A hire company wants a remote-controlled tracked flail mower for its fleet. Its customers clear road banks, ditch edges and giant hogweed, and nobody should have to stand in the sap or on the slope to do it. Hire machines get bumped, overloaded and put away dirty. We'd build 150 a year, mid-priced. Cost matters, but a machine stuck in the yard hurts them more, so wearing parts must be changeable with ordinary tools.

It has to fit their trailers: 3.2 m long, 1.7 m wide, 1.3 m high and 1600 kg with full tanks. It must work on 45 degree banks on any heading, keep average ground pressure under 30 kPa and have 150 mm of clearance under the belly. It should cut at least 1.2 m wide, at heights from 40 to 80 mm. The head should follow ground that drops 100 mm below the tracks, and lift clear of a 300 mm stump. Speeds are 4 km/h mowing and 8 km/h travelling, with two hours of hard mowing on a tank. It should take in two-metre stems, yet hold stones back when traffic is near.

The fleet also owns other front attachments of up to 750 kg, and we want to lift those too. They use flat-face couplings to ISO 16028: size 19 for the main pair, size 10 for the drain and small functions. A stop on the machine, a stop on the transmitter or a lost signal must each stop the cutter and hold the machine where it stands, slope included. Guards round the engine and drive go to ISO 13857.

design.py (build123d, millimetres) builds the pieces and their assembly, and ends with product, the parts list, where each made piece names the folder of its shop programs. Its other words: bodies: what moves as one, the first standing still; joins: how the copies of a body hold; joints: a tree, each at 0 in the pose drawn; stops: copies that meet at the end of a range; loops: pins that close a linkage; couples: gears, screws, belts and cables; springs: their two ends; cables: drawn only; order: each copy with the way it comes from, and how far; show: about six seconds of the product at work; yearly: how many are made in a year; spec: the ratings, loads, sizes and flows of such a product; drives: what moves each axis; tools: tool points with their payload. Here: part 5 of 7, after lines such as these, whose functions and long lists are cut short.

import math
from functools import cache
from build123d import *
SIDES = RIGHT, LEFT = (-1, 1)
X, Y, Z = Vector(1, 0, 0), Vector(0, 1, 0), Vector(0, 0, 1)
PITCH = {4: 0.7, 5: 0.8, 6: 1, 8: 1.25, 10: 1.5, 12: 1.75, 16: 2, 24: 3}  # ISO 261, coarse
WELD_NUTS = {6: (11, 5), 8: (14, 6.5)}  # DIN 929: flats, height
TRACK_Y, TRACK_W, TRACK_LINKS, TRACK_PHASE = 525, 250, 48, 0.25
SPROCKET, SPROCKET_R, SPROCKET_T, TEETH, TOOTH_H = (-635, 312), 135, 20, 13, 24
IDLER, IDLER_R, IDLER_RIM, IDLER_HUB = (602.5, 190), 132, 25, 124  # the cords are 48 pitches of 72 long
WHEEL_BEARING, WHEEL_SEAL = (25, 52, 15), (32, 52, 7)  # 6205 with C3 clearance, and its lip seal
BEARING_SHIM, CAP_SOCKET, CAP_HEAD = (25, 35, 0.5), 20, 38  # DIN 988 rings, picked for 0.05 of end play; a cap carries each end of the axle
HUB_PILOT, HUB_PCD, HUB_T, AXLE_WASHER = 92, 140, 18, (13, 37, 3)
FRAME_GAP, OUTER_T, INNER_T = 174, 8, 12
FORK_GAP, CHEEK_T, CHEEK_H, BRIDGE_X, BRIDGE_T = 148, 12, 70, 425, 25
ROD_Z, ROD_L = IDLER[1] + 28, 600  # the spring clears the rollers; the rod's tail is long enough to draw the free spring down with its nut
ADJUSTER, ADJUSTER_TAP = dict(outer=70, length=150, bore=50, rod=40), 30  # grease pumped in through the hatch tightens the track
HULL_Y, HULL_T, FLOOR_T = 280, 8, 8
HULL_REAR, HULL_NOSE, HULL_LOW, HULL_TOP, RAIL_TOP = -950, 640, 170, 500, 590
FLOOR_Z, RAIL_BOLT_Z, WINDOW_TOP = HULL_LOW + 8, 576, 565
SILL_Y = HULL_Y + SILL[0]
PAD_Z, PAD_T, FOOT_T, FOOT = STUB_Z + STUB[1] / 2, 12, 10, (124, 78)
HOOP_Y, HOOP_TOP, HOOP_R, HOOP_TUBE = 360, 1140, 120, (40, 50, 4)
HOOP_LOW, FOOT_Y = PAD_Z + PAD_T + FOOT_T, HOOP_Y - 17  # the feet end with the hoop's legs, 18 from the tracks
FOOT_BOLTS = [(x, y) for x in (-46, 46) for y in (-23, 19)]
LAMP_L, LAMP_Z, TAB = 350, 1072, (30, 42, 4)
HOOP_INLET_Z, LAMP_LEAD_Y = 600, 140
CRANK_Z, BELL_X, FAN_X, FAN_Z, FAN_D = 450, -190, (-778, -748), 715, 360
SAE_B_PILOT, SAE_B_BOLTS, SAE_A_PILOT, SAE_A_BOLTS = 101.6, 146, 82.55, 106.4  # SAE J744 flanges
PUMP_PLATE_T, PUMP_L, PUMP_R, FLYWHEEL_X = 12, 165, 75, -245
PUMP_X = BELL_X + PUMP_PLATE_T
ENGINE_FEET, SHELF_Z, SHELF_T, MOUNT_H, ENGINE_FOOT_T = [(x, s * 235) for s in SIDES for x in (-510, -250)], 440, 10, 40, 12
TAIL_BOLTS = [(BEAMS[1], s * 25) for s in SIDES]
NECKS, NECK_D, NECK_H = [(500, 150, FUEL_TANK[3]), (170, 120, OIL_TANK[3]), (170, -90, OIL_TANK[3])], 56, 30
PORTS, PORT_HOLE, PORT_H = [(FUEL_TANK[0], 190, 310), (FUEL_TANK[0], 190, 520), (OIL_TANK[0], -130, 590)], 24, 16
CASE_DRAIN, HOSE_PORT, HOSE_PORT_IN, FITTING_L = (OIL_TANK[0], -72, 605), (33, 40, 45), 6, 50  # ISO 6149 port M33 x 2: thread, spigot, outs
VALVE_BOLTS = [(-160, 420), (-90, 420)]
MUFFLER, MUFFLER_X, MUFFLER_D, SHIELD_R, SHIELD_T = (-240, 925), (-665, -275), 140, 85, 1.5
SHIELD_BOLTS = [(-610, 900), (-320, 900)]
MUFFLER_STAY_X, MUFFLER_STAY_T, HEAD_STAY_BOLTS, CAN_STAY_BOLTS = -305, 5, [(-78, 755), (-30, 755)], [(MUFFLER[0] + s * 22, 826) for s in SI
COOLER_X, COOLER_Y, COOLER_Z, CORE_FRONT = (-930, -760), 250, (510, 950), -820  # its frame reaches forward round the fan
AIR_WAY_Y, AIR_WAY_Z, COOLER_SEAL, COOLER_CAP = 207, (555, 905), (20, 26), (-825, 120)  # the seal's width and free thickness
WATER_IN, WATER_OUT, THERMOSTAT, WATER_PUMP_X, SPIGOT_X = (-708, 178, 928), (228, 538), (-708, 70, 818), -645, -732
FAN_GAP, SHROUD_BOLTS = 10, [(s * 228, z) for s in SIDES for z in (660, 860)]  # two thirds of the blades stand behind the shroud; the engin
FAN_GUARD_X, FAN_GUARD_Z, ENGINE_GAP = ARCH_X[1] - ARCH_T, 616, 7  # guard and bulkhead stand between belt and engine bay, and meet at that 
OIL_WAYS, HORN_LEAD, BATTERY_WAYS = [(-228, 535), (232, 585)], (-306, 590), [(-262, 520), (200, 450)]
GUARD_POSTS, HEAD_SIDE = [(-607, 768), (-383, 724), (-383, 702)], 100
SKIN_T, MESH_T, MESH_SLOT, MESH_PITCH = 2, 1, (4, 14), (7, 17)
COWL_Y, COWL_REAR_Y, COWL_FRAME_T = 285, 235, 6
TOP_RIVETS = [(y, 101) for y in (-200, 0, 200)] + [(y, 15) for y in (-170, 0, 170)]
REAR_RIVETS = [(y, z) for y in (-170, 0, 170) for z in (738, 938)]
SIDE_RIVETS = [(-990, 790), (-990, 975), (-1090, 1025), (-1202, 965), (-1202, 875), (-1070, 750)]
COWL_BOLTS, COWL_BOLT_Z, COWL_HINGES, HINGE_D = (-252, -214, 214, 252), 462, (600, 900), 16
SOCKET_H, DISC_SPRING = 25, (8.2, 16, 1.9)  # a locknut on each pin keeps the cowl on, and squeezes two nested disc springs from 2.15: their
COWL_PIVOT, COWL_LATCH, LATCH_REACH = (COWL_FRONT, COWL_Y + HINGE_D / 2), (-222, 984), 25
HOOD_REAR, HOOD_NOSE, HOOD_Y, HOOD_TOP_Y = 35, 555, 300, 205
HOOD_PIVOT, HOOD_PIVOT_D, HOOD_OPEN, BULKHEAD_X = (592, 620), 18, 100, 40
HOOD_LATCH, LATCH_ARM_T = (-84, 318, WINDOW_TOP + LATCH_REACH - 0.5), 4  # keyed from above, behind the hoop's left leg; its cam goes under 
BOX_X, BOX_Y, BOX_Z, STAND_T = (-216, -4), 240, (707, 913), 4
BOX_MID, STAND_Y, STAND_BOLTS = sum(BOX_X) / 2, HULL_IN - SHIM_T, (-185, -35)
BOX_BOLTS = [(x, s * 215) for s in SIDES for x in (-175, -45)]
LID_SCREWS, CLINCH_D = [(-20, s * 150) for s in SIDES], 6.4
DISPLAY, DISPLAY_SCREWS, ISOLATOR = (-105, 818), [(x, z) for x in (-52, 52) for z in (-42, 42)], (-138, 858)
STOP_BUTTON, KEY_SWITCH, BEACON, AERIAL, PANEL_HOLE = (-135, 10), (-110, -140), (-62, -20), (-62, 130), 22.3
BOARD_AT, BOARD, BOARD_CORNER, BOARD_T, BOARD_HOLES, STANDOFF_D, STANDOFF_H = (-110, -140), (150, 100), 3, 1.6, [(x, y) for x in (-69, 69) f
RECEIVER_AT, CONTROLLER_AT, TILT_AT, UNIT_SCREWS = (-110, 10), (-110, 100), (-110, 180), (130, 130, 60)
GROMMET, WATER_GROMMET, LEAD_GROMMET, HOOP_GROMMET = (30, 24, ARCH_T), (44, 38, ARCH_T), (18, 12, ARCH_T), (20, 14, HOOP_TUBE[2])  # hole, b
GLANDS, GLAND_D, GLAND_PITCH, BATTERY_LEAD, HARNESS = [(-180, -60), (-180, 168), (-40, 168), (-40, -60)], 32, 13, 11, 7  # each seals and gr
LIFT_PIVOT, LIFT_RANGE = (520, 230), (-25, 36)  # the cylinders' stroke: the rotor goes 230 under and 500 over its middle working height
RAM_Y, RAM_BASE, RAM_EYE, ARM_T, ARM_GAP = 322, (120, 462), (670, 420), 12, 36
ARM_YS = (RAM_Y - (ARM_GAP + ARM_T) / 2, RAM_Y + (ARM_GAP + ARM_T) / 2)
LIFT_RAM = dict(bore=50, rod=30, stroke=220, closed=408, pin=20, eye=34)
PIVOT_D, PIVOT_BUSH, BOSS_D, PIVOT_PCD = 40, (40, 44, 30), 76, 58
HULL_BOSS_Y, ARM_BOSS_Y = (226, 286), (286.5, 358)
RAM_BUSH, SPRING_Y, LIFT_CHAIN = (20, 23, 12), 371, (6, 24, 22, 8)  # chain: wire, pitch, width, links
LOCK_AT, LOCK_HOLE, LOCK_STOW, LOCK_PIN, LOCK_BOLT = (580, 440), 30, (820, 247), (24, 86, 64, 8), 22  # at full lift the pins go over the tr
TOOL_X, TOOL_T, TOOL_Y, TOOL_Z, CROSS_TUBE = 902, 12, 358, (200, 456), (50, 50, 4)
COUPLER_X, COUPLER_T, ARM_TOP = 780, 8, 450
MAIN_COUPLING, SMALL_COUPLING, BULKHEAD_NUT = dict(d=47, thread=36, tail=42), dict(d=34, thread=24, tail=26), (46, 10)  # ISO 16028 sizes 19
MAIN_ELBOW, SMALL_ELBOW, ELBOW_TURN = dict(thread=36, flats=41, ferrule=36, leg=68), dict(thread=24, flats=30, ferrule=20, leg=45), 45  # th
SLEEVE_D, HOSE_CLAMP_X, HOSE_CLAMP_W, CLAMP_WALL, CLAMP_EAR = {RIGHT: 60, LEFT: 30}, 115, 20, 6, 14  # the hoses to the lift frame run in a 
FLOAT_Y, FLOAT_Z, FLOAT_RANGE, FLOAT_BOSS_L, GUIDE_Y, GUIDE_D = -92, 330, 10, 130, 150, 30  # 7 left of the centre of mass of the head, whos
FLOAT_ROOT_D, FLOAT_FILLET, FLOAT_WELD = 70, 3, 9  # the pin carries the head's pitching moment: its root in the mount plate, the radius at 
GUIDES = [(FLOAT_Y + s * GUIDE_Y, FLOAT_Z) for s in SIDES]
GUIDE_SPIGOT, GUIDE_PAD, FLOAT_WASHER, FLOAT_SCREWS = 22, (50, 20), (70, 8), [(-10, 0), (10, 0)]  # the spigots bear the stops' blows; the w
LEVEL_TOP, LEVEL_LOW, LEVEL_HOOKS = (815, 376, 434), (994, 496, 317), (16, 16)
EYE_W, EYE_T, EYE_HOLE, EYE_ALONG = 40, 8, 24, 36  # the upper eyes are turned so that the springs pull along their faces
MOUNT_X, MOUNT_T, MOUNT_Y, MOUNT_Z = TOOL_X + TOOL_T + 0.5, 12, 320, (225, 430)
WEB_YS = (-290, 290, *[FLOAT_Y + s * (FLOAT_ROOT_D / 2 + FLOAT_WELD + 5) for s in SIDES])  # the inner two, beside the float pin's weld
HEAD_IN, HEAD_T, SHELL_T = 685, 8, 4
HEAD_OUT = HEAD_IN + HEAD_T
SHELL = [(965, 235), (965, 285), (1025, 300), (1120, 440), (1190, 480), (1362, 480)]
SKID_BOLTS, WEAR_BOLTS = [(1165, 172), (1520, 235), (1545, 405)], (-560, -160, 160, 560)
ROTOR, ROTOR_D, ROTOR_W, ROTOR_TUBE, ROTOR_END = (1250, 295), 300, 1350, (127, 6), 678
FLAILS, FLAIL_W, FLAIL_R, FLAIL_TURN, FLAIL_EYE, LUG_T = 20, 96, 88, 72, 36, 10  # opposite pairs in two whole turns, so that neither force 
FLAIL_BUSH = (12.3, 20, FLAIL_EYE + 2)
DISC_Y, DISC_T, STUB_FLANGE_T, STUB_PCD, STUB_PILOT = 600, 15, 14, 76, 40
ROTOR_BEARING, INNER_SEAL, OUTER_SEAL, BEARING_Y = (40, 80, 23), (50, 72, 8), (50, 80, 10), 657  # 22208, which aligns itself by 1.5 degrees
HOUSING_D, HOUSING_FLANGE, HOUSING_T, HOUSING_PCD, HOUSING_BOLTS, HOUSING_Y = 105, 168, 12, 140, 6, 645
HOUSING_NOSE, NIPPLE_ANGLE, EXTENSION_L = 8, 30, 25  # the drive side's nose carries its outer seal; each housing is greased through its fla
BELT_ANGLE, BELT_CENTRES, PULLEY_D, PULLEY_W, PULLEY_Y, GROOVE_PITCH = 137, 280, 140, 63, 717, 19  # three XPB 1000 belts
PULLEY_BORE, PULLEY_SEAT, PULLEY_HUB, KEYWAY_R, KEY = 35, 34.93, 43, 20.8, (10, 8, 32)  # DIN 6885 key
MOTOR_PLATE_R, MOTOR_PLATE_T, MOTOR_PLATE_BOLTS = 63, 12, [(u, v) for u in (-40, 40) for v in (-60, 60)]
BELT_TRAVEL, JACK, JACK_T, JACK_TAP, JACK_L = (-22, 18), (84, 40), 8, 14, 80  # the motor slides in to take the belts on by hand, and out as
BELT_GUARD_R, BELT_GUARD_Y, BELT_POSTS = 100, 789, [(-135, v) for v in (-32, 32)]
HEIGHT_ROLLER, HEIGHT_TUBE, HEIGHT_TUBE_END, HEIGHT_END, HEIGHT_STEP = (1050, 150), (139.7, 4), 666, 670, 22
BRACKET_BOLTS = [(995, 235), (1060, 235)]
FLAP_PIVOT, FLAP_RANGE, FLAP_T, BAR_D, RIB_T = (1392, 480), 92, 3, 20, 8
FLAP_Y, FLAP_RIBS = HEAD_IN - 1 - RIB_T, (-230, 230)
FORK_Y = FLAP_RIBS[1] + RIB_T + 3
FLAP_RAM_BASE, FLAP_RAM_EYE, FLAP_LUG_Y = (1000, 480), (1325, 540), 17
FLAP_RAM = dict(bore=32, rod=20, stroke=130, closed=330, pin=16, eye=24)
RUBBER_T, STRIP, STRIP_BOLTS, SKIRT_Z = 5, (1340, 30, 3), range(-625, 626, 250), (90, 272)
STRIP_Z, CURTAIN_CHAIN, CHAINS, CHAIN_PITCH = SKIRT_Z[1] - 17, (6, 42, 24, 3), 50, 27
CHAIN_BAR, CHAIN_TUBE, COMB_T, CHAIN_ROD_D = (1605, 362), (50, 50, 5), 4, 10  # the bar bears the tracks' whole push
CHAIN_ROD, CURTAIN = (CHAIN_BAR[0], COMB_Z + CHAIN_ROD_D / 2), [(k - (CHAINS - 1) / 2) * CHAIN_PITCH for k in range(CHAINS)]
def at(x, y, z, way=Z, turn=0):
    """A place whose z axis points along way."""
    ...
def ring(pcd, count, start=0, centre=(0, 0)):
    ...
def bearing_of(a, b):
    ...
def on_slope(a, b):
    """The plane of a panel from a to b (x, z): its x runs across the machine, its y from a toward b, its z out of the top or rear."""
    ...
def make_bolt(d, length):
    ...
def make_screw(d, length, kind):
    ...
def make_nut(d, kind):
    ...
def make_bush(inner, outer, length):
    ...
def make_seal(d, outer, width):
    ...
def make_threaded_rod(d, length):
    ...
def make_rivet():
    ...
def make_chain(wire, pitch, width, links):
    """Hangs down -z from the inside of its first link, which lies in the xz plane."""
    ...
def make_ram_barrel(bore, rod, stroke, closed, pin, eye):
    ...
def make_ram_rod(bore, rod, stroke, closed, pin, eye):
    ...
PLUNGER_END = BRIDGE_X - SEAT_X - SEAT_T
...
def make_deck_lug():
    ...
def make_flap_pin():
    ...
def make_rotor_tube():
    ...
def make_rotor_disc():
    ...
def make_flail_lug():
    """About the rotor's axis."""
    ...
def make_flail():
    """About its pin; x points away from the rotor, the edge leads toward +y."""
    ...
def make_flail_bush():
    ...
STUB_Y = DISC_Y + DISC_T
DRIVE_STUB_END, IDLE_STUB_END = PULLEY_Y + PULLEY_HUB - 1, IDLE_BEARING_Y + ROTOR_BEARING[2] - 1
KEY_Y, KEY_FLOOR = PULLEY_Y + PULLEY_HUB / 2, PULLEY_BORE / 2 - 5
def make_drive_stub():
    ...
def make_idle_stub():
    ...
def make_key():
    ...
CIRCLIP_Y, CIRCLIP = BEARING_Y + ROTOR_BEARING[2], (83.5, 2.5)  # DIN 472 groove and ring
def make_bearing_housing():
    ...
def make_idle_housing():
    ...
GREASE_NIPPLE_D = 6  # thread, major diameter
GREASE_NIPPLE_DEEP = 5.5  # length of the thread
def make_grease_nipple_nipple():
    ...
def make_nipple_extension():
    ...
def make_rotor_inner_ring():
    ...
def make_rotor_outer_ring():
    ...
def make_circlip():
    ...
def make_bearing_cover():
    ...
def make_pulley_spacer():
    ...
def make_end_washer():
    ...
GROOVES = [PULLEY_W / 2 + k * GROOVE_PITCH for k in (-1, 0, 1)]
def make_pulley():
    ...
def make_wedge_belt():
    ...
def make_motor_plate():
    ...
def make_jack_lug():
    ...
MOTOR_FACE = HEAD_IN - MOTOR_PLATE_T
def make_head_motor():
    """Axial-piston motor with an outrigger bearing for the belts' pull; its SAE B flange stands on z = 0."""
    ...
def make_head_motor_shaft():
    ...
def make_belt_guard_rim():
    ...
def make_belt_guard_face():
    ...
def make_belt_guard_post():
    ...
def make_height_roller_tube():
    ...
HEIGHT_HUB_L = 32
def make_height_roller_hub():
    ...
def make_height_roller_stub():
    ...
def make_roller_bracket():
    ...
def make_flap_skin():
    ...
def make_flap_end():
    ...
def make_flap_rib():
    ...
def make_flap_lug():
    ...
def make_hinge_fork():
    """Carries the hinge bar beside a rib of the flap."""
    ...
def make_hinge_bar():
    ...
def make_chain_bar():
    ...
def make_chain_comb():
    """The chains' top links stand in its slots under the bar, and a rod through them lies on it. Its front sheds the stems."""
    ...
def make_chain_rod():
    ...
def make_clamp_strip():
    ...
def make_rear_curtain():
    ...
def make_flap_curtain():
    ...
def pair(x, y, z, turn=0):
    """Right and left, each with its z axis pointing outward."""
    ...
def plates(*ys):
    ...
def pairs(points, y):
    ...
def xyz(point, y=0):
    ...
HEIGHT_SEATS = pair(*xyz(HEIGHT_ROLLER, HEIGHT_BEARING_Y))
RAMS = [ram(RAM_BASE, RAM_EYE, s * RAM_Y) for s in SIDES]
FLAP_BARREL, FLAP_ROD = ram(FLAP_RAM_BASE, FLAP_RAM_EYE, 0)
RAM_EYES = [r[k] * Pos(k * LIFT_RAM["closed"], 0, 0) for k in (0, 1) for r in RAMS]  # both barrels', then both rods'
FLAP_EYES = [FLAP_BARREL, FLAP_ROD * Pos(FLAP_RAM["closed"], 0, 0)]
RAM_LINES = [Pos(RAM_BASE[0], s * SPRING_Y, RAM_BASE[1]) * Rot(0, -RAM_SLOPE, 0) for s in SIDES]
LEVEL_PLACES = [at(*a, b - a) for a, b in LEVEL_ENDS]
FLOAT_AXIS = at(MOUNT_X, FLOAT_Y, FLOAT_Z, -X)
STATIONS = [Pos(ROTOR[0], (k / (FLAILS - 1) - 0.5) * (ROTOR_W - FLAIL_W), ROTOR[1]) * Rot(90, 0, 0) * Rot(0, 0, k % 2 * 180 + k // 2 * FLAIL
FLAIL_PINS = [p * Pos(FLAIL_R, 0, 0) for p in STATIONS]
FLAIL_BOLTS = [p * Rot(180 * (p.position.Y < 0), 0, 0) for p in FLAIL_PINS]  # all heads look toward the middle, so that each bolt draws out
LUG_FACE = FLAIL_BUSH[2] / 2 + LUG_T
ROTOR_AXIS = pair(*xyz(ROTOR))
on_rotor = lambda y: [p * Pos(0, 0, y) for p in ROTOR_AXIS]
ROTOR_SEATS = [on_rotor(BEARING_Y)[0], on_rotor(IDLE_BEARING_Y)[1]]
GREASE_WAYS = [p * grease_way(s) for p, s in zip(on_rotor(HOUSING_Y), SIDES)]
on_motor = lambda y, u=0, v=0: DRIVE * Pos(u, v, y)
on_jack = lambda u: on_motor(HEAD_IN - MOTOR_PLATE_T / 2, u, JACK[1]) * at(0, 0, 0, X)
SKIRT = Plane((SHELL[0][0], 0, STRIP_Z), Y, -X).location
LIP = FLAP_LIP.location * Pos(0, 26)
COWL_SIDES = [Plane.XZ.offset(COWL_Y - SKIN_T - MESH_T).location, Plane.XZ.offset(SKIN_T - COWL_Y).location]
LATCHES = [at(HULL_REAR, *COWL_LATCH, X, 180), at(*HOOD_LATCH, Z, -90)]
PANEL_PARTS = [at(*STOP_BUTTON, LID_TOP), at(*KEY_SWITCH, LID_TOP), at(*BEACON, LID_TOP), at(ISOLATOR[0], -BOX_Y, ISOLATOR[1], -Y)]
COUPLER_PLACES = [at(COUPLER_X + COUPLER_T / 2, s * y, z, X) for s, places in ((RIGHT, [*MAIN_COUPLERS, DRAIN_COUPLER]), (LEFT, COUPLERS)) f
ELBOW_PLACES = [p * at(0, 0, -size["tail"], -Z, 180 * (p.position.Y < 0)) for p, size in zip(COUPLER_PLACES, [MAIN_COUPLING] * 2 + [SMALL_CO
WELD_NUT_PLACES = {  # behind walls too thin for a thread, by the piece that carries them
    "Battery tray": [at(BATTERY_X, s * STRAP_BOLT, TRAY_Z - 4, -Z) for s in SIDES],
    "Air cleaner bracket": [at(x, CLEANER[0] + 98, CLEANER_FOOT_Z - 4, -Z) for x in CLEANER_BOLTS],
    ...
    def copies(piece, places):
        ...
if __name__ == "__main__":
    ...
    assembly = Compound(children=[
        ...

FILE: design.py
        *copies(make_side_mesh(), COWL_SIDES),  # Side mesh
        *copies(make_rivet(), [COWL_SLANT.location * Pos(*p) for p in TOP_RIVETS] + [COWL_BACK.location * Pos(*p) for p in REAR_RIVETS] + pairs(SIDE_RIVETS, COWL_Y)),  # Mesh rivet
        *copies(make_hinge_pin_half(), [Pos(*COWL_PIVOT, z) for z in COWL_HINGES]),  # Cowl hinge pin half
        *copies(make_hinge_socket_half(), [Pos(*COWL_PIVOT, z) for z in COWL_HINGES]),  # Cowl hinge socket half
        *copies(make_bush(*DISC_SPRING), [Pos(*COWL_PIVOT, z + SOCKET_H) for z in COWL_HINGES]),  # Hinge disc spring
        *copies(make_nut(8, "lock"), [Pos(*COWL_PIVOT, z + SOCKET_H + DISC_SPRING[2]) for z in COWL_HINGES]),  # Hinge locknut
        *copies(make_latch_body(), LATCHES),  # Latch body
        *copies(make_latch_cam(), LATCHES),  # Latch cam
        at(HULL_REAR - LATCH_REACH + 0.8 + TAB[2] / 2, SKIN_T - COWL_Y, COWL_LATCH[1], Y, 90) * make_tab(),  # Latch keeper-1
        make_hood(),  # Hood-1
        Pos(BULKHEAD_X, 0, 0) * make_hood_bulkhead(),  # Hood bulkhead-1
        make_latch_arm(),  # Latch arm-1
        *copies(make_hood_pivot(), pair(*xyz(HOOD_PIVOT, HULL_Y))),  # Hood pivot
        *copies(make_bolt(8, 30), pair(*xyz(HOOD_PIVOT, HOOD_Y + 2))),  # Hood bolt
        make_roll_hoop(),  # Roll hoop-1
        *copies(make_hoop_foot(), [Location((0, s * FOOT_Y, PAD_Z + PAD_T), (0, 0, 180 * (s < 0))) for s in SIDES]),  # Hoop foot
        *copies(make_hoop_gusset(), [Pos(0, s * (HOOP_Y - HOOP_TUBE[0] / 2 - 3), HOOP_LOW) for s in SIDES]),  # Hoop gusset
        *copies(make_bolt(10, 20), [at(x, s * (FOOT_Y + y), HOOP_LOW) for s in SIDES for x, y in FOOT_BOLTS]),  # Hoop bolt
        *copies(make_tab(), [at(0, s * (LAMP_L + TAB[2]) / 2, HOOP_TOP - HOOP_TUBE[0], -Z) for s in SIDES]),  # Lamp tab
        Pos(0, 0, LAMP_Z) * make_work_lamp(),  # Work lamp-1
        *copies(make_bolt(8, 16), pair(0, LAMP_L / 2 + TAB[2], LAMP_Z)),  # Lamp bolt
        at(*AERIAL, LID_TOP) * make_aerial(),  # Aerial-1

        make_box_stand(),  # Box stand-1
        *copies(make_bolt(8, 20), pairs([(x, RAIL_BOLT_Z) for x in STAND_BOLTS], HULL_Y)),  # Stand bolt
        make_box_body(),  # Box body-1
        make_box_front(),  # Box front-1
        make_box_back(),  # Box back-1
        make_box_lid(),  # Box lid-1
        make_lid_seal(),  # Lid seal-1
        *copies(make_bolt(6, 12), [at(x, y, BOX_FLOOR) for x, y in BOX_BOLTS]),  # Box screw
        *copies(make_bolt(5, 10), LID_HOLES),  # Lid screw
        PANEL_PARTS[0] * make_stop_button(),  # Emergency stop button-1
        PANEL_PARTS[1] * make_key_switch(),  # Key switch-1
        PANEL_PARTS[2] * make_warning_lamp(),  # Warning lamp-1
        PANEL_PARTS[3] * make_isolator(),  # Battery isolator-1
        *copies(make_panel_nut(), [p * Pos(0, 0, -t - 5) for p, t in zip(PANEL_PARTS + LATCHES + [at(*AERIAL, LID_TOP)], [SKIN_T] * 4 + [COWL_FRAME_T, LATCH_ARM_T, SKIN_T])]),  # Panel nut
        at(*xyz(DISPLAY, BOX_Y), Y, 180) * make_display(),  # Display-1
        *copies(make_screw(4, 8, "button"), [at(DISPLAY[0] + x, BOX_Y - SKIN_T, DISPLAY[1] + z, -Y) for x, z in DISPLAY_SCREWS]),  # Display screw
        Pos(*RECEIVER_AT, BOX_FLOOR) * make_radio_receiver(),  # Radio receiver-1
        Pos(*CONTROLLER_AT, BOX_FLOOR) * make_valve_controller(),  # Valve controller-1
        Pos(*TILT_AT, BOX_FLOOR) * make_tilt_sensor(),  # Tilt sensor-1
        *copies(make_bolt(5, 10), [at(x, y, BOX_FLOOR + 4) for x, y in UNIT_HOLES]),  # Unit screw
        *copies(make_standoff(), [at(x, y, BOX_Z[0]) for x, y in STANDOFFS]),  # Board standoff
        Pos(*BOARD_AT, BOX_Z[0] + STANDOFF_H) * make_relay_board(),  # Relay board-1
        *copies(make_screw(4, 8, "button"), [at(x, y, BOX_Z[0] + STANDOFF_H + BOARD_T) for x, y in STANDOFFS]),  # Board screw
        *copies(make_clinch_nut(), [p * at(0, 0, -SKIN_T, -Z) for p in (*[at(*p, BOX_Z[1]) for p in LID_SCREWS], *SLOPE_SCREWS, *[at(*p, BOX_FLOOR) for p in UNIT_HOLES])]),  # Clinch nut
        at(*GLANDS[0], BOX_Z[0], -Z) * make_gland(BATTERY_LEAD),  # Battery gland-1
        *copies(make_gland(HARNESS), [at(*p, BOX_Z[0], -Z) for p in GLANDS[1:]]),  # Harness gland
        *copies(make_gland_nut(), [at(*p, BOX_FLOOR) for p in GLANDS]),  # Gland nut
        *copies(make_grommet(*GROMMET), [at(FAN_GUARD_X, *p, X) for p in OIL_WAYS]),  # Grommet
        at(FAN_GUARD_X, *WATER_OUT, X) * make_grommet(*WATER_GROMMET),  # Water grommet-1
        *copies(make_grommet(*LEAD_GROMMET), [at(COOLER_X[1], *HORN_LEAD, X), *[at(FAN_GUARD_X, *p, X) for p in (HORN_LEAD, *BATTERY_WAYS)]]),  # Lead grommet
        *copies(make_grommet(*HOOP_GROMMET), [at(-HOOP_TUBE[1] / 2, HOOP_Y, HOOP_INLET_Z, X), at(0, LAMP_LEAD_Y, HOOP_TOP - HOOP_TUBE[0])]),  # Hoop grommet

        *copies(make_lift_arm(), plates(*ARM_YS)),  # Lift arm
        *copies(make_arm_boss(), pair(*xyz(LIFT_PIVOT, ARM_BOSS_Y[0]))),  # Arm boss
        *copies(make_cross_tube(), [Pos(TOOL_X - CROSS_TUBE[0] / 2, 0, z) for z in (236, 424)]),  # Cross tube
        Pos(TOOL_X, 0, 0) * make_tool_plate(),  # Tool plate-1
        at(TOOL_X + TOOL_T, FLOAT_Y, FLOAT_Z, -X) * make_float_boss(),  # Float boss-1
        Pos(COUPLER_X, 0, 0) * Rot(0, 0, 180) * make_main_coupler_plate(),  # Main coupler plate-1
        Pos(COUPLER_X, 0, 0) * make_coupler_plate(),  # Coupler plate-1
        *copies(make_quick_coupling(**MAIN_COUPLING), COUPLER_PLACES[:2]),  # Main coupling
        *copies(make_bulkhead_nut(), [p * at(0, 0, -COUPLER_T, -Z) for p in COUPLER_PLACES[:2]]),  # Bulkhead nut
        *copies(make_hose_elbow(**MAIN_ELBOW), ELBOW_PLACES[:2]),  # Main hose elbow
        *copies(make_quick_coupling(**SMALL_COUPLING), COUPLER_PLACES[2:]),  # Small coupling
        *copies(make_hose_elbow(**SMALL_ELBOW), ELBOW_PLACES[2:]),  # Small hose elbow
        make_right_hose_bracket(),  # Right hose bracket-1
        make_left_hose_bracket(),  # Left hose bracket-1
        hose_seat(RIGHT) * make_hose_clamp(SLEEVE_D[RIGHT]),  # Right hose clamp-1
        hose_seat(LEFT) * make_hose_clamp(SLEEVE_D[LEFT]),  # Left hose clamp-1
        *copies(make_bolt(6, 10), [hose_seat(s) * ear * Pos(0, 0, 4) for s in SIDES for ear in clamp_ears(SLEEVE_D[s])]),  # Hose clamp bolt
        *copies(make_bush(*PIVOT_BUSH), [at(*xyz(LIFT_PIVOT, s * y), Y * s * e) for s in SIDES for y, e in ((ARM_BOSS_Y[0] + 1, 1), (ARM_BOSS_Y[1] - 1, -1))]
                + [at(TOOL_X + TOOL_T - FLOAT_FILLET, FLOAT_Y, FLOAT_Z, -X), at(TOOL_X + TOOL_T - FLOAT_BOSS_L + 1, FLOAT_Y, FLOAT_Z, X)]),  # Pivot bush
        *copies(make_arm_lock_pin(), pair(*xyz(LOCK_STOW, ARM_YS[1] + ARM_T / 2))),  # Arm lock pin
        *copies(make_bolt(8, 20), pair(LOCK_STOW[0] - LOCK_BOLT, ARM_YS[1] + ARM_T / 2 + LOCK_PIN[3], LOCK_STOW[1])),  # Lock pin bolt
        *copies(make_lift_pin(), pair(*xyz(LIFT_PIVOT, HULL_BOSS_Y[0]))),  # Lift pin
        *copies(make_bolt(8, 25), [at(x, s * (HULL_BOSS_Y[0] - 10), z, -Y * s) for s in SIDES for x, z in ring(PIVOT_PCD, 2, 0, LIFT_PIVOT)]),  # Lift pin bolt
        *copies(make_bush(*RAM_BUSH), [at(*xyz(p, s * (y - ARM_T / 2)), Y * s) for p in (RAM_BASE, RAM_EYE) for s in SIDES for y in ARM_YS]),  # Ram bush
        *copies(make_ram_barrel(**LIFT_RAM), [r[0] for r in RAMS]),  # Lift cylinder barrel
        *copies(make_ram_rod(**LIFT_RAM), [r[1] for r in RAMS]),  # Lift cylinder rod
        *copies(make_ram_base_pin(), [p * at(0, 0, 0, Y * s) for p, s in zip(RAM_EYES[:2], SIDES)]),  # Ram base pin
        *copies(make_ram_eye_pin(), [p * at(0, 0, 0, Y * s) for p, s in zip(RAM_EYES[2:], SIDES)]),  # Ram eye pin
        *copies(make_bolt(8, 20), pair(*xyz(RAM_EYE, SPRING_Y + LIFT_CHAIN[0] / 2))),  # Chain bolt
        *copies(make_screw(6, 55, "cap"), [p * Pos(0, 0, LIFT_RAM["pin"] + 2) for p in RAM_EYES]),  # Ram cross bolt
        *copies(make_screw(6, 45, "cap"), [p * Pos(0, 0, FLAP_RAM["pin"] + 2) for p in FLAP_EYES]),  # Flap cross bolt
        *copies(make_nut(6, "lock"), [p * at(0, 0, -size["pin"] - 2, -Z) for eyes, size in ((RAM_EYES, LIFT_RAM), (FLAP_EYES, FLAP_RAM)) for p in eyes]),  # Cross bolt locknut
        *copies(make_chain(*LIFT_CHAIN), [p * Pos(RAM_L + 4.6, 0, 0) * Rot(0, 90, 0) for p in RAM_LINES]),  # Relief chain
        *copies(make_relief_spring(), [p * Pos(10, 0, 0) * Rot(0, 90, 0) for p in RAM_LINES]),  # Relief spring
        *copies(make_spring_eye(), pair(LEVEL_TOP[0], LEVEL_TOP[1] - EYE_HOLE, LEVEL_TOP[2], bearing_of(LEVEL_TOP[::2], LEVEL_LOW[::2]))
                + [on_slope(SHELL[1], SHELL[2]).location * Pos(-s * LEVEL_LOW[1], EYE_ALONG) * Rot(0, 0, 90) for s in SIDES]),  # Spring eye
        LEVEL_PLACES[0] * make_levelling_spring(),  # Levelling spring-1
        LEVEL_PLACES[1] * make_left_levelling_spring(),  # Left levelling spring-1

        make_head_shell(),  # Head shell-1
        Pos(0, -HEAD_IN - HEAD_T / 2, 0) * make_drive_side_plate(),  # Drive side plate-1
        Pos(0, HEAD_IN + HEAD_T / 2, 0) * make_idle_side_plate(),  # Idle side plate-1
        Pos(MOUNT_X, 0, 0) * make_mount_plate(),  # Mount plate-1
        *copies(make_mount_web(), [Pos(0, y, 0) for y in WEB_YS]),  # Mount web
        make_mount_deck(),  # Mount deck-1
        *copies(make_deck_lug(), plates(FLAP_LUG_Y)),  # Deck lug
        FLOAT_AXIS * make_float_pin(),  # Float pin-1
        FLOAT_AXIS * Pos(0, 0, FLOAT_PIN_L) * make_float_washer(),  # Float washer-1
        *copies(make_screw(10, 30, "cap"), [FLOAT_AXIS * Pos(x, y, FLOAT_PIN_L + FLOAT_WASHER[1]) for x, y in FLOAT_SCREWS]),  # Float screw
        *copies(make_guide_pad(), [at(MOUNT_X + MOUNT_T, *p, X) for p in GUIDES]),  # Guide pad
        *copies(make_float_guide(), [at(MOUNT_X, *p, -X) for p in GUIDES]),  # Float guide
        *copies(make_bolt(12, 55), [at(TOOL_X - 10.5, *p, -X) for p in GUIDES]),  # Float bolt
        make_wear_skin(),  # Wear skin-1
        *copies(make_bolt(8, 16), WEAR_HOLES),  # Wear skin bolt
        *copies(make_skid(), plates(HEAD_OUT + HEAD_T / 2)),  # Skid
        *copies(make_bolt(8, 16), pairs(SKID_BOLTS, HEAD_OUT + HEAD_T)),  # Skid bolt
        ROTOR_AXIS[0] * make_rotor_tube(),  # Rotor tube-1
        *copies(make_rotor_disc(), on_rotor(DISC_Y)),  # Rotor disc
        *copies(make_flail_lug(), [p * Pos(0, 0, e * (LUG_FACE - LUG_T / 2)) for p in STATIONS for e in SIDES]),  # Flail lug
        *copies(make_flail(), FLAIL_PINS),  # Flail
        *copies(make_flail_bush(), [p * Pos(0, 0, -FLAIL_BUSH[2] / 2) for p in FLAIL_PINS]),  # Flail bush
        *copies(make_bolt(12, 75), [p * Pos(0, 0, LUG_FACE) for p in FLAIL_BOLTS]),  # Flail bolt
        *copies(make_nut(12, "lock"), [p * Rot(180, 0, 0) * Pos(0, 0, LUG_FACE) for p in FLAIL_BOLTS]),  # Flail locknut
        on_rotor(STUB_Y)[0] * make_drive_stub(),  # Drive stub-1
        on_rotor(STUB_Y)[1] * make_idle_stub(),  # Idle stub-1
        *copies(make_screw(10, 30, "cap"), pairs(ring(STUB_PCD, 6, 0, ROTOR), STUB_Y + STUB_FLANGE_T)),  # Stub screw
        on_rotor(HOUSING_Y)[0] * make_bearing_housing(),  # Bearing housing-1
        on_rotor(HOUSING_Y)[1] * make_idle_housing(),  # Idle housing-1
        GREASE_WAYS[0] * make_nipple_extension(),  # Nipple extension-1
        *copies(make_grease_nipple_nipple(), [p * Pos(0, 0, rise) * Rot(0, 0, 90) for p, rise in zip(GREASE_WAYS, (EXTENSION_L, 0))]),  # Grease nipple
        *copies(make_seal(*INNER_SEAL), on_rotor(HOUSING_Y + 3)),  # Inner rotor seal
        *copies(make_rotor_inner_ring(), ROTOR_SEATS),  # Rotor bearing inner ring
        *copies(make_rotor_outer_ring(), ROTOR_SEATS),  # Rotor bearing outer ring
        on_rotor(CIRCLIP_Y)[0] * make_circlip(),  # Bearing circlip-1
        on_rotor(CIRCLIP_Y)[0] * make_pulley_spacer(),  # Pulley spacer-1
        on_rotor(HEAD_OUT + HOUSING_T + HOUSING_NOSE - OUTER_SEAL[2])[0] * make_seal(*OUTER_SEAL),  # Outer rotor seal-1
        on_rotor(HEAD_OUT + HOUSING_T)[1] * make_bearing_cover(),  # Bearing cover-1
        *copies(make_bolt(8, 20), [at(x, -HEAD_OUT - HOUSING_T, z, -Y) for x, z in ring(HOUSING_PCD, HOUSING_BOLTS, 0, ROTOR)]),  # Housing bolt
        *copies(make_bolt(8, 25), [at(x, HEAD_OUT + HOUSING_T + 3, z, Y) for x, z in ring(HOUSING_PCD, HOUSING_BOLTS, 0, ROTOR)]),  # Cover bolt
        *copies(make_pulley(), [on_rotor(PULLEY_Y)[0], on_motor(PULLEY_Y)]),  # Pulley
        *copies(make_key(), [on_rotor(KEY_Y)[0], on_motor(KEY_Y)]),  # Pulley key
        *copies(make_end_washer(), [on_rotor(PULLEY_Y + PULLEY_HUB)[0], on_motor(PULLEY_Y + PULLEY_HUB), on_rotor(IDLE_STUB_END + 1)[1]]),  # End washer
        *copies(make_bolt(12, 25), [on_rotor(PULLEY_Y + PULLEY_HUB + 6)[0], on_motor(PULLEY_Y + PULLEY_HUB + 6), on_rotor(IDLE_STUB_END + 7)[1]]),  # End bolt
        *copies(make_wedge_belt(), [on_motor(PULLEY_Y + z) for z in GROOVES]),  # Wedge belt
        on_motor(MOTOR_FACE) * make_motor_plate(),  # Motor plate-1
        *copies(make_bolt(8, 20), [on_motor(HEAD_OUT, u, v) for u, v in MOTOR_PLATE_BOLTS]),  # Motor plate bolt

        on_motor(HEAD_IN, *JACK) * make_jack_lug(),  # Jack lug-1
        on_jack(MOTOR_PLATE_R - JACK_TAP + JACK_L) * make_threaded_rod(6, JACK_L),  # Jack stud-1
        on_jack(JACK[0] + JACK_T) * make_nut(6, "lock"),  # Jack nut-1
        on_motor(MOTOR_FACE) * make_head_motor(),  # Head motor-1
        on_motor(MOTOR_FACE) * make_head_motor_shaft(),  # Head motor shaft-1
        *copies(make_bolt(12, 25), [on_motor(MOTOR_FACE - 14, u, v) * Rot(180, 0, 0) for u, v in ring(SAE_B_BOLTS, 2, 90)]),  # Head motor bolt
        *copies(make_belt_guard_post(), [on_motor(HEAD_OUT, *p) for p in BELT_POSTS]),  # Belt guard post
        on_motor(HEAD_OUT + 1) * make_belt_guard_rim(),  # Belt guard rim-1
        on_motor(BELT_GUARD_Y) * make_belt_guard_face(),  # Belt guard face-1
        *copies(make_bolt(8, 16), [on_motor(BELT_GUARD_Y + SKIN_T, *p) for p in BELT_POSTS]),  # Belt guard bolt
        at(*xyz(HEIGHT_ROLLER), Y) * make_height_roller_tube(),  # Height roller tube-1
        *copies(make_height_roller_hub(), pair(*xyz(HEIGHT_ROLLER, HEIGHT_END - HEIGHT_HUB_L))),  # Height roller hub
        *copies(make_height_roller_stub(), HEIGHT_SEATS),  # Height roller stub
        *copies(make_roller_bracket(), plates(HEAD_OUT + HEAD_T / 2)),  # Roller bracket
        *copies(make_bolt(12, 35), pairs(BRACKET_BOLTS, HEAD_OUT + HEAD_T)),  # Bracket bolt
        *copies(make_nut(12, "lock"), [at(x, s * HEAD_IN, z, -Y * s) for s in SIDES for x, z in BRACKET_BOLTS]),  # Bracket locknut
        make_flap_skin(),  # Flap skin-1
        *copies(make_flap_end(), plates(FLAP_Y + RIB_T / 2)),  # Flap end
        *copies(make_flap_rib(), [Pos(0, y, 0) for y in FLAP_RIBS]),  # Flap rib
        *copies(make_flap_lug(), plates(FLAP_LUG_Y)),  # Flap lug
        *copies(make_hinge_fork(), plates(FORK_Y)),  # Hinge fork
        Pos(0, 0, SHELL[-1][1]) * make_hinge_strip(),  # Hinge strip-1
        *copies(make_bolt(8, 16), [p * Pos(0, 0, SHELL_T) for p in HINGE_STRIP_HOLES]),  # Hinge strip bolt
        at(*xyz(FLAP_PIVOT), Y) * make_hinge_bar(),  # Hinge bar-1
        *copies(make_bolt(10, 25), pair(*xyz(FLAP_PIVOT, HEAD_OUT))),  # Hinge bolt
        FLAP_BARREL * make_ram_barrel(**FLAP_RAM),  # Flap cylinder barrel-1
        FLAP_ROD * make_ram_rod(**FLAP_RAM),  # Flap cylinder rod-1
        *copies(make_flap_pin(), [p * at(0, 0, 0, Y) for p in FLAP_EYES]),  # Flap pin
        SKIRT * make_rear_curtain(),  # Rear curtain-1
        LIP * make_flap_curtain(),  # Flap curtain-1
        *copies(make_clamp_strip(), [p * Pos(0, 0, RUBBER_T) for p in (SKIRT, LIP)]),  # Clamp strip
        *copies(make_bolt(8, 20), [SKIRT * Pos(y, 0, RUBBER_T + STRIP[2]) for y in STRIP_BOLTS]),  # Rear curtain bolt
        *copies(make_screw(8, 25, "button"), [LIP * Pos(y, 0, RUBBER_T + STRIP[2]) for y in STRIP_BOLTS]),  # Flap curtain screw
        *copies(make_nut(8, "lock"), [LIP * at(y, 0, -FLAP_T, -Z) for y in STRIP_BOLTS]),  # Flap curtain nut
        *copies(make_weld_nut(8), sum(WELD_NUT_PLACES.values(), [])),  # Weld nut
        *copies(make_weld_nut(6), [at(x, y, BOX_Z[0] - STAND_T, -Z) for x, y in BOX_BOLTS]),  # Small weld nut
        Pos(xyz(CHAIN_BAR)) * make_chain_bar(),  # Chain bar-1
        make_chain_comb(),  # Chain comb-1
        at(*xyz(CHAIN_ROD, HEAD_T / 2), Y) * make_chain_rod(),  # Chain rod-1
        *copies(make_chain(*CURTAIN_CHAIN), [Pos(CHAIN_ROD[0], y, CHAIN_ROD[1] + CHAIN_ROD_D / 2) for y in CURTAIN]),  # Curtain chain
    ])

# ---------------------------------------------------------------- the product

YELLOW, BLACK, ZINC = "#f2a516 paint", "black paint", "zinc steel"
S235, S355, DC01, WEAR, C45, CRMO = "mild steel S235", "structural steel S355", "steel DC01", "wear steel 450 HB", "steel C45", "alloy steel 42CrMo4"


def n(piece, *numbers):
    """Names of copies: n("Sill", 1, 2), or n("Axle bolt", range(1, 13))."""
    return [f"{piece}-{k}" for number in numbers or (1,) for k in ([number] if isinstance(number, int) else number)]


def upto(count):
    return range(1, count + 1)


def thread(d, start, end, male=False, pitch=None):
    return {"male": male, "d": d, "pitch": pitch or PITCH[d], "from": list(start), "to": list(end)}


def taps(d, depth, places):
    return [thread(d, p.position, (p * Pos(0, 0, -depth)).position) for p in places]


def stem(d, depth, pitch=None):
    return [thread(d, (0, 0, 0), (0, 0, -depth), True, pitch)]


def made(material, finish, *names, folder=None, **more):
    return {name: {"folder": folder or name.lower().replace(" ", "_").replace("-", "_"), "material": material, "finish": finish, **more} for name in names}


def bought(what, material, finish, grams=None, threads=None, **more):
    return {"bought": what, "material": material, "finish": finish, **({"grams": grams} if grams else {}), **({"threads": threads} if threads else {}), **more}


def bolts(d, length, *names, grade="8.8", lock=""):
    return {name: bought(f"hex flange bolt M{d} x {length}, class {grade}, serrated, zinc plated, DIN 6921{lock}", f"steel, class {grade}", ZINC, threads=stem(d, length)) for name in names}


def hot_bolts(d, length, *names):
    return {name: bought(f"hex flange bolt M{d} x {length}, stainless A4-80, serrated, DIN 6921", "stainless steel 316", "stainless steel", threads=stem(d, length)) for name in names}


TRAVEL_MOTOR = "two-speed radial-piston hydraulic wheel motor 300 / 150 cc, 350 bar, with taper roller bearings, 12 V speed shift, speed encoder and 2000 N m spring-applied brake"
ENGINE = "diesel engine, 3 cylinders, 28.2 kW at 2600 rpm, with fan, starter, 12 V 55 A alternator, glow plugs, fuel solenoid, electric governor actuator and pressure, temperature and speed sensors"
PUMPS = "tandem of three closed-circuit axial-piston pumps, 35 + 10 + 10 cc, relief valves at 250 + 350 + 350 bar, with 22 bar charge pump and 12 V proportional control"
HEAD_MOTOR = "axial-piston hydraulic motor 28 cc, 250 bar, SAE B, with outrigger bearing"
LIFT_CYLINDER = "hydraulic cylinder 50/30 x 220, cross-drilled eye ends for 20 mm pins, 180 bar, with hose-burst valve"
FLAP_CYLINDER = "hydraulic cylinder 32/20 x 130, cross-drilled eye ends for 16 mm pins, 180 bar, with load-holding valve"
GREASE_CYLINDER = "track adjuster: grease cylinder 50/40 x 80, 300 bar, with nipple, check and release valve, M24 ends"
LATCH, HINGE = "quarter-turn latch 22 mm, square key, cam 45", "two-piece weld-on barrel hinge, 16 across and 65 long, 9 mm through pin with M8 end"

PIECES = {
    **made(S355, BLACK, "Hull floor", "Hull side", "Engine shelf", "Hull boss", "Hoop pad", "Ram lug", "Inner frame plate", "Outer frame plate", "Lap plate", "Frame anchor", "Fork rail", "Keep rail", "Motor tube", "Belly guard",
           "Idler hub", "Fork cheek", "Tensioner hatch", "Pump plate", "Cowl frame", "Hoop foot", "Hoop gusset", "Lift arm", "Arm boss", "Tool plate", "Float boss",
           "Tie-down eye", "Roll hoop", "Boss saddle", "Coupler plate", "Main coupler plate", "Spring eye", "Rotor tube", "Rotor disc", "Flail lug", "Height roller tube", "Height roller hub"),
    **made(S235, BLACK, "Cross beam", "Sill", "Battery tray", "Frame roof", "Pump support", "Hoop stub", "Mount pad", "Cooler stay", "Battery hatch", "Cross tube", "Fan arch", "Box stand", "Air cleaner bracket", "Tank boss", "Muffler stay",
           "Right hose bracket", "Left hose bracket", "Fan guard", "Fan bulkhead", "Fan shroud"),
    **made(S235, BLACK, "Tank neck", threads=[thread(42, (0, 0, NECK_H), (0, 0, -6), pitch=2)]),
    **made(S235, BLACK, "Tank port"), **made(S235, BLACK, "Hose port", threads=[thread(HOSE_PORT[0], (0, 0, PORT_H), (0, 0, -HOSE_PORT_IN), pitch=2)]),
    **made(S355, BLACK, "Fork bridge", threads=taps(24, BRIDGE_T, [at(BRIDGE_T, 0, ROD_Z - IDLER[1], X)])),
    **made(C45, ZINC, "Guard post", threads=taps(8, 18, [at(0, 0, 0, -Z), at(0, 0, SILL_Y - HEAD_SIDE)])),
    **made(DC01, BLACK, "Fuel tank shell", "Fuel tank back", "Oil tank shell", "Oil tank top", "Battery strap", "Right engine guard", "Left engine guard", "Exhaust guard", "Heat shield"),
    **made(DC01, "steel", "Tank baffle"), **made("stainless steel 304", "stainless steel", "Axle shim", "Tank shim"),
    **made(S235, BLACK, "Lamp tab", folder="tab"), **made(S235, YELLOW, "Latch keeper", folder="tab"), **made(S235, YELLOW, "Latch arm"),
    **made(DC01, YELLOW, "Cowl back", "Right cowl side", "Left cowl side", "Hood", "Hood bulkhead", "Box body", "Box front", "Box back", "Box lid", "Belt guard rim", "Belt guard face"),
    **made(S355, YELLOW, "Head shell", "Drive side plate", "Idle side plate", "Mount plate", "Guide pad", "Mount web", "Mount deck", "Deck lug", "Jack lug", "Belt guard post", "Roller bracket", "Flap end", "Flap rib",
           "Flap skin", "Flap lug", "Hinge fork", "Chain bar", "Clamp strip", "Bearing cover", "Bearing housing", "Idle housing", "Chain comb", "Hinge strip"),
    **made(S355, "steel", "Height roller stub"), **made(S355, "steel", "Suction pipe", "Drain pipe", folder="suction_pipe"),
    **made(S355, ZINC, "Motor plate", "End washer", "Float washer"),
    **made(WEAR, BLACK, "Sprocket", "Idler disc", "Skid", "Wear skin"),
    **made("ductile iron", BLACK, "Track roller"),
    **made(C45, ZINC, "Roller axle", "Idler cap", "Seal sleeve", "Spring seat", "Hood pivot", "Float guide", "Hinge bar", "Pulley spacer", "Chain rod"),
    **made(C45, "blackened steel", "Pulley", "Flail bush"),
    **made(CRMO, ZINC, "Idler axle", "Lift pin", "Arm lock pin", "Ram base pin", "Ram eye pin", "Flap pin"),
    **made(CRMO, "steel", "Drive stub", "Idle stub", "Float pin"),
    **made(CRMO, BLACK, "Flail"),
    **made("spring steel", BLACK, "Recoil spring"), **made("spring steel", ZINC, "Relief spring", "Levelling spring", "Left levelling spring"),  # the recoil springs' bar is the water-hardening 46Si7
    **made("stainless steel 304", "#9a9a98 paint", "Top mesh", "Rear mesh", "Side mesh"),
    **made("aluminium 5052-H32", "aluminium", "Name plate"),
    **made("rubber NR", "black rubber", "Rear curtain", "Flap curtain", "Battery pad"),
    **made("FR4", "green", "Relay board"),

    "Rubber track": bought(f"rubber track {TRACK_W} x 72 x {TRACK_LINKS}, steel cords and cores, high lugs", "rubber", "#34302c rubber", 75500, flexible=True),
    "Travel motor": bought(TRAVEL_MOTOR, "cast iron", BLACK, 34000),
    "Travel motor hub": bought(TRAVEL_MOTOR, "steel", YELLOW, 9000, taps(12, HUB_T, [at(x, y, (FRAME_GAP - SPROCKET_T) / 2) for x, y in ring(HUB_PCD, 5)])),
    "Adjuster barrel": bought(GREASE_CYLINDER, "steel", BLACK, 2900, taps(24, ADJUSTER_TAP + 2, [at(0, 0, 0, -Z)])),
    "Adjuster plunger": bought(GREASE_CYLINDER, "steel, hard chromed", "chrome", 1300, [thread(24, (0, 0, PLUNGER_END), (0, 0, PLUNGER_END + BRIDGE_T), True)]),
    "Axle washer": bought("large washer {} x {} x {}, ISO 7093, 300 HV, zinc plated".format(*AXLE_WASHER), "steel", ZINC),
    "Wheel bearing inner ring": {"bought": "BEARING 6205"}, "Wheel bearing outer ring": {"bought": "BEARING 6205"},
    "Idler bearing inner ring": bought("taper roller bearing 30205, 25 x 52 x 16.25", "bearing steel 100Cr6", "steel", 100),
    "Idler bearing outer ring": bought("taper roller bearing 30205, 25 x 52 x 16.25", "bearing steel 100Cr6", "steel", 50),
    "Bearing shim": bought("shim ring {} x {} x {}, DIN 988".format(*BEARING_SHIM), "steel", "steel"),
    "Rotor bearing inner ring": bought("spherical roller bearing 22208 E, 40 x 80 x 23", "bearing steel 100Cr6", "steel", 170),
    "Rotor bearing outer ring": bought("spherical roller bearing 22208 E, 40 x 80 x 23", "bearing steel 100Cr6", "steel", 360),
    "Grease nipple": bought("grease nipple M6, DIN 71412 B, 45 degrees", "zinc steel", ZINC, 6.1, threads=stem(GREASE_NIPPLE_D, GREASE_NIPPLE_DEEP)),
    "Nipple extension": bought(f"grease nipple extension M6 x 1, {EXTENSION_L} long", "steel", ZINC, threads=stem(6, 5.5) + taps(6, 8, [at(0, 0, EXTENSION_L)])),
    **{name: bought("rotary shaft seal {} x {} x {}, type AS, nbr".format(*size), "rubber NBR", "black rubber") for name, size in (("Wheel seal", WHEEL_SEAL), ("Inner rotor seal", INNER_SEAL), ("Outer rotor seal", OUTER_SEAL))},
    **{name: bought("wrapped composite bush {} x {} x {}".format(*size), "bronze and PTFE on steel", "bronze") for name, size in (("Pivot bush", PIVOT_BUSH), ("Ram bush", RAM_BUSH))},
    "Bearing circlip": bought("internal circlip 80 x 2.5, DIN 472", "spring steel", "blackened steel", flexible=True),
    "Pulley key": bought("parallel key A 10 x 8 x 32, DIN 6885", C45, "steel"),
    "Wedge belt": bought("V-belt XPB 1000, cogged wedge section", "rubber", "black rubber", 190, flexible=True),
    "Diesel engine": bought(ENGINE, "cast iron", "#26272a paint", 128000, taps(10, 22, [at(BELL_X, y, z, X) for y, z in BELL_BOLTS]) + taps(8, 16, ENGINE_TAPS)),
    "Crankshaft": bought(ENGINE, "steel", "steel", 34000, taps(8, 16, [at(FLYWHEEL_X, y, z - CRANK_Z, X) for y, z in COUPLING_BOLTS])),
    "Engine fan": bought(ENGINE, "PA6-GF30", "black plastic", 1900),
    "Alternator pulley": bought(ENGINE, "steel", ZINC, 350),
    "Power relay": bought("sealed automotive power relay 12 V 70 A, with bracket", "PA6", "black plastic", 70),
    "Terminal fuse": bought("battery terminal clamp with 250 A fuse and cover", "brass", "red plastic", 150),
    "Fan belt": bought("V-belt AVX10, fan and alternator", "rubber", "black rubber", 110, flexible=True),
    "Engine mount": bought("fail-safe rubber bell mount 60 x 40 M10, snubbed at 2 mm each way, stud and tapped hole", "rubber NR", "black rubber", 380, stem(10, 10) + taps(10, 14, [at(0, 0, MOUNT_H)])),
    "Cooler mount": bought("rubber buffer mount 30 x 20 M8, stud and tapped hole", "rubber NR", "black rubber", 45, stem(8, 14) + taps(8, 11.2, [at(0, 0, COOLER_X[0] - HULL_REAR)])),
    "Pump coupling": bought("flexible flywheel coupling SAE 7.5, 250 N m, plug-in hub 13 teeth 16/32", "steel", "#c87820 plastic", 3500),
    "Piston pumps": bought(PUMPS, "cast iron", "#303236 paint", 52000, taps(10, 18, [at(3 * PUMP_L, y, z, X) for y, z in ring(SAE_A_BOLTS, 2)] + [at(x - PUMP_X, y, -PUMP_R, -Z) for x, y in TAIL_BOLTS])),
    "Pump shaft": bought(PUMPS, "steel", "steel", 8000),
    "Gear pump": bought("gear pump 6 cc, 200 bar, SAE A", "aluminium", "aluminium", 3200),
    "Valve block": bought("hydraulic manifold with five 12 V solenoid valves (lift, float, flap, unloading, and brakes on a port of their own), load-holding valves on the lift, pressure-compensated flow controls (lift 8 L/min, flap 2 L/min), 180 bar relief, 40 bar reliefs on the flap ports and pressure sensor", "aluminium", "#28406e paint", 8000, taps(8, 16, [at(x, 0, z, -Y) for x, z in VALVE_BOLTS])),
    "Battery": bought("sealed AGM starter battery 12 V 60 Ah, size L2, with terminal covers", "PP", "black plastic", 15500),
    "Filler cap": bought("sealed filler cap M42 x 2, with gasket", "PA6", "black plastic", 60, stem(42, 16, 2)),
    "Tank breather": bought("tank breather M16 x 1.5, with 10 um filter and a float valve that shuts under liquid", "aluminium", "black plastic", 45, stem(16, 12, 1.5)),
    **{name: bought(f"swaged hose fitting DN{size}, swivel stud M33 x 2 with O-ring, ISO 6149", "steel", ZINC, grams, stem(HOSE_PORT[0], 16, 2)) for name, size, grams in (("Suction fitting", 25, 380), ("Drain fitting", 19, 330))},
    "Return filter": bought("tank-top return filter 10 um, M42 x 2", "aluminium", "aluminium", 1100, stem(42, 18, 2)),
    "Drain plug": bought("magnetic drain plug M16 x 1.5, with sealing ring", "steel", ZINC, 35, stem(16, 12, 1.5)),
    "Fuel level sender": bought("tube-type fuel level sender M16 x 1.5, 290 long", "stainless steel 304", "stainless steel", 160, stem(16, 12, 1.5)),
    "Oil level switch": bought("oil level switch with temperature sensor, M16 x 1.5, 80 long", "stainless steel 304", "stainless steel", 90, stem(16, 12, 1.5)),
    "Sight glass": bought("oil sight plug M16 x 1.5, with sealing ring", "aluminium", "aluminium", 12, stem(16, 12, 1.5)),
    "Fuel filter": bought("diesel filter with water trap", "steel", BLACK, 1200),
    "Muffler": bought("spark-arresting exhaust muffler 140 x 380, with tail pipe", "steel", BLACK, 6800,
                      taps(6, 14, [at(x, MUFFLER[0] - SHIELD_R + SHIELD_T, z, -Y) for x, z in SHIELD_BOLTS]) + taps(8, 12, [at(MUFFLER_STAY_X, *p, X) for p in CAN_STAY_BOLTS])),
    "Air cleaner": bought("dry air cleaner 6 inch with rain cap", "PP", "#2c2e30 plastic", 2300),
    "Cooler": bought("two-core cooler, water and oil, 500 x 440, in a frame with fan plenum", "aluminium", BLACK, 21000, taps(8, 18, COOLER_TAPS) + taps(6, 14, [at(COOLER_X[1], *p, X) for p in SHROUD_BOLTS])),
    "Cooler seal": bought("self-adhesive closed-cell EPDM foam strip {} x {}".format(*COOLER_SEAL), "foam", "black rubber", 90),
    "Horn": bought("disc horn 12 V 3 A", "steel", BLACK, 250, stem(8, 12)),
    "Mesh rivet": bought("steel blind rivet 4 x 8, dome, stainless, grip 2.5 to 4.5", "stainless steel 304", "stainless steel", set=True),
    "Cowl hinge pin half": bought(HINGE, S235, BLACK, threads=[thread(8, (0, 0, SOCKET_H - 2), (0, 0, SOCKET_H + 14), True)]), "Cowl hinge socket half": bought(HINGE, S235, YELLOW),
    "Hinge disc spring": bought("two nested disc springs 16 x 8.2 x 0.9, DIN 2093 A, stainless, drawn squeezed", "stainless spring steel 301", "stainless steel", 2),
    "Latch body": bought(LATCH, "zinc", BLACK, threads=stem(22, 20, 1.5)), "Latch cam": bought(LATCH, "steel", ZINC),
    "Panel nut": bought("panel nut M22 x 1.5", "steel", ZINC, threads=[thread(22, (0, 0, 0), (0, 0, 5), pitch=1.5)]),
    "Work lamp": bought("LED light bar 12 V 54 W, IP67", "aluminium", BLACK, 900, taps(8, 16, [at(0, s * LAMP_L / 2, 0, Y * s) for s in SIDES])),
    "Aerial": bought("low-profile aerial 434 MHz, 22 mm stem", "PA6", "black plastic", 80, stem(22, 13, 1.5)),
    "Emergency stop button": bought("emergency stop button 22 mm, 70 mm head, twist release, 2 NC", "PA6", "red plastic", 90, stem(22, 13, 1.5)),
    "Key switch": bought("key switch 22 mm, off, on, start", "PA6", "black plastic", 70, stem(22, 13, 1.5)),
    "Warning lamp": bought("LED warning lamp 12 V 3 W, 22 mm stem", "PC", "#30241a plastic", 80, stem(22, 13, 1.5)),
    "Battery isolator": bought("battery isolator switch 12 V 250 A", "PA6", "#3a1c14 plastic", 160, stem(22, 13, 1.5)),
    "Display": bought("CAN display 4.3 inch, 12 V, IP67", "PC", "#20304a plastic", 400, taps(4, 9, [at(x, y, 0, -Z) for x, y in DISPLAY_SCREWS])),
    "Radio receiver": bought("radio remote receiver 434 MHz, 12 V, CAN, with two safety relays and aerial socket", "PA6", "grey plastic", 900),
    "Valve controller": bought("mobile controller 12 V, CAN, 24 proportional outputs of 2 A, 32 A in all", "aluminium", "aluminium", 950),
    "Tilt sensor": bought("two-axis tilt sensor, 60 degrees, CAN", "aluminium", "black plastic", 120),
    "Board standoff": {"bought": "STANDOFF M4x10"},
    "Lid seal": bought("self-adhesive closed-cell EPDM foam seal, 3 thick", "foam", "black rubber", 20),
    **{name: bought(f"cable gland M32 x 1.5, IP68, with sealing insert 2 x {d}", "PA6", "black plastic", 30, stem(GLAND_D, 11, 1.5)) for name, d in (("Battery gland", BATTERY_LEAD), ("Harness gland", HARNESS))},
    "Gland nut": bought("gland locknut M32 x 1.5", "PA6", "black plastic", 6, [thread(GLAND_D, (0, 0, 0), (0, 0, 6), pitch=1.5)]),
    **{name: bought("rubber grommet {} x {} x {}".format(*size), "rubber", "black rubber") for name, size in (("Grommet", GROMMET), ("Water grommet", WATER_GROMMET), ("Lead grommet", LEAD_GROMMET), ("Hoop grommet", HOOP_GROMMET))},
    "Clinch nut": {"bought": "CLINCH M5"},
    **{name: bought(f"hexagon weld nut M{d}, DIN 929", S235, BLACK, threads=[thread(d, (0, 0, 0), (0, 0, WELD_NUTS[d][1]))]) for name, d in (("Weld nut", 8), ("Small weld nut", 6))},
    "Main coupling": bought("flat-face quick coupling ISO 16028 size 19, 350 bar, M36 x 2 bulkhead", "steel", "chrome", 1250, stem(36, MAIN_COUPLING["tail"], 2)),
    "Bulkhead nut": bought("bulkhead locknut M36 x 2", "steel", ZINC, threads=[thread(36, (0, 0, 0), (0, 0, BULKHEAD_NUT[1]), pitch=2)]),
    "Main hose elbow": bought("swaged hose fitting DN19, 45 degree elbow, swivel nut M36 x 2", "steel", ZINC, 380, [thread(36, (0, 0, -ELBOW_GRIP), (0, 0, 0), pitch=2)]),
    "Small hose elbow": bought("swaged hose fitting, 45 degree elbow, swivel nut M24 x 1.5", "steel", ZINC, 130, [thread(24, (0, 0, -ELBOW_GRIP), (0, 0, 0), pitch=1.5)]),
    **{f"{name} hose clamp": bought(f"two-piece rubber-lined pipe clamp {SLEEVE_D[s]}, with two ears for M6", "steel", BLACK, grams) for name, s, grams in (("Right", RIGHT, 170), ("Left", LEFT, 90))},
    "Small coupling": bought("flat-face quick coupling ISO 16028 size 10, 350 bar, M24 x 1.5 bulkhead", "steel", "chrome", 500, stem(24, SMALL_COUPLING["tail"], 1.5)),
    "Lift cylinder barrel": bought(LIFT_CYLINDER, "steel", BLACK, 4000),
    "Lift cylinder rod": bought(LIFT_CYLINDER, "steel, hard chromed", "chrome", 2600),
    "Flap cylinder barrel": bought(FLAP_CYLINDER, "steel", BLACK, 1900),
    "Flap cylinder rod": bought(FLAP_CYLINDER, "steel, hard chromed", "#3a3a3c paint", 950),
    "Head motor": bought(HEAD_MOTOR, "cast iron", "#2e3236 paint", 15000),
    "Head motor shaft": bought(HEAD_MOTOR, "steel", "steel", 1500, taps(12, 24, [at(0, 0, DRIVE_STUB_END - MOTOR_FACE)])),
    "Relief chain": bought("link chain DIN5685-A 6 x 24, 8 links, zinc-plated", "mild steel", ZINC),
    "Curtain chain": bought("link chain DIN763 6 x 42, 3 links, black", "mild steel", "blackened steel"),
    # The idler, stub and float screws, the post studs and the jack stud are fitted with thread lock.
    "Tension rod": {"bought": f"ROD M24x{ROD_L}"},
    "Tension nut": {"bought": "ISO4032 M24"}, "Tension locknut": {"bought": "ISO4035 M24"},
    "Flail locknut": {"bought": "ISO7040 M12"}, "Bracket locknut": {"bought": "ISO7040 M12"}, "Flap curtain nut": {"bought": "ISO7040 M8"}, "Hinge locknut": {"bought": "ISO7040 M8"},
    "Ram cross bolt": {"bought": "ISO4762 M6x55"}, "Flap cross bolt": {"bought": "ISO4762 M6x45"}, "Cross bolt locknut": {"bought": "ISO7040 M6"},
    "Idler screw": {"bought": "ISO10642 M12x35"}, "Stub screw": {"bought": "ISO4762 M10x30"}, "Float screw": {"bought": "ISO4762 M10x30"}, "Post stud": {"bought": "ISO4026 M8x30"},
    "Display screw": {"bought": "ISO7380 M4x8"}, "Board screw": {"bought": "ISO7380 M4x8"}, "Flap curtain screw": {"bought": "ISO7380 M8x25"}, "Jack stud": {"bought": f"ROD M6x{JACK_L}"}, "Jack nut": {"bought": "ISO7040 M6"},
    **bolts(5, 10, "Lid screw", "Unit screw"), **bolts(5, 12, "Name plate screw"), **bolts(6, 12, "Box screw", "Shroud bolt"), **hot_bolts(6, 12, "Shield screw"), **hot_bolts(8, 20, "Muffler bolt"), **hot_bolts(8, 16, "Muffler stay bolt"),
    **bolts(8, 12, "Belly bolt", "Hatch bolt", "Strap bolt", "Post bolt"), **bolts(6, 10, "Hose clamp bolt", "Arch bolt", "Guard bolt", "Stay bolt", "Battery hatch bolt"),
    **bolts(8, 16, "Cleaner bracket bolt", "Cooler bolt", "Lamp bolt", "Wear skin bolt", "Belt guard bolt", "Relay bolt", "Hinge strip bolt"),
    **bolts(8, 20, "Valve bolt", "Tank bolt", "Filter bolt", "Chain bolt", "Air cleaner bolt", "Stand bolt", "Rear curtain bolt", "Keep rail bolt", "Lock pin bolt"), **bolts(8, 25, "Lift pin bolt"), **bolts(8, 30, "Hood bolt"),
    **bolts(8, 16, "Cowl frame bolt", "Skid bolt", grade="10.9"), **bolts(8, 20, "Housing bolt", "Motor plate bolt", "Coupling bolt", grade="10.9"), **bolts(8, 25, "Cover bolt", grade="10.9"),
    **bolts(10, 16, "Support bolt"), **bolts(10, 20, "Hoop bolt", grade="10.9"),
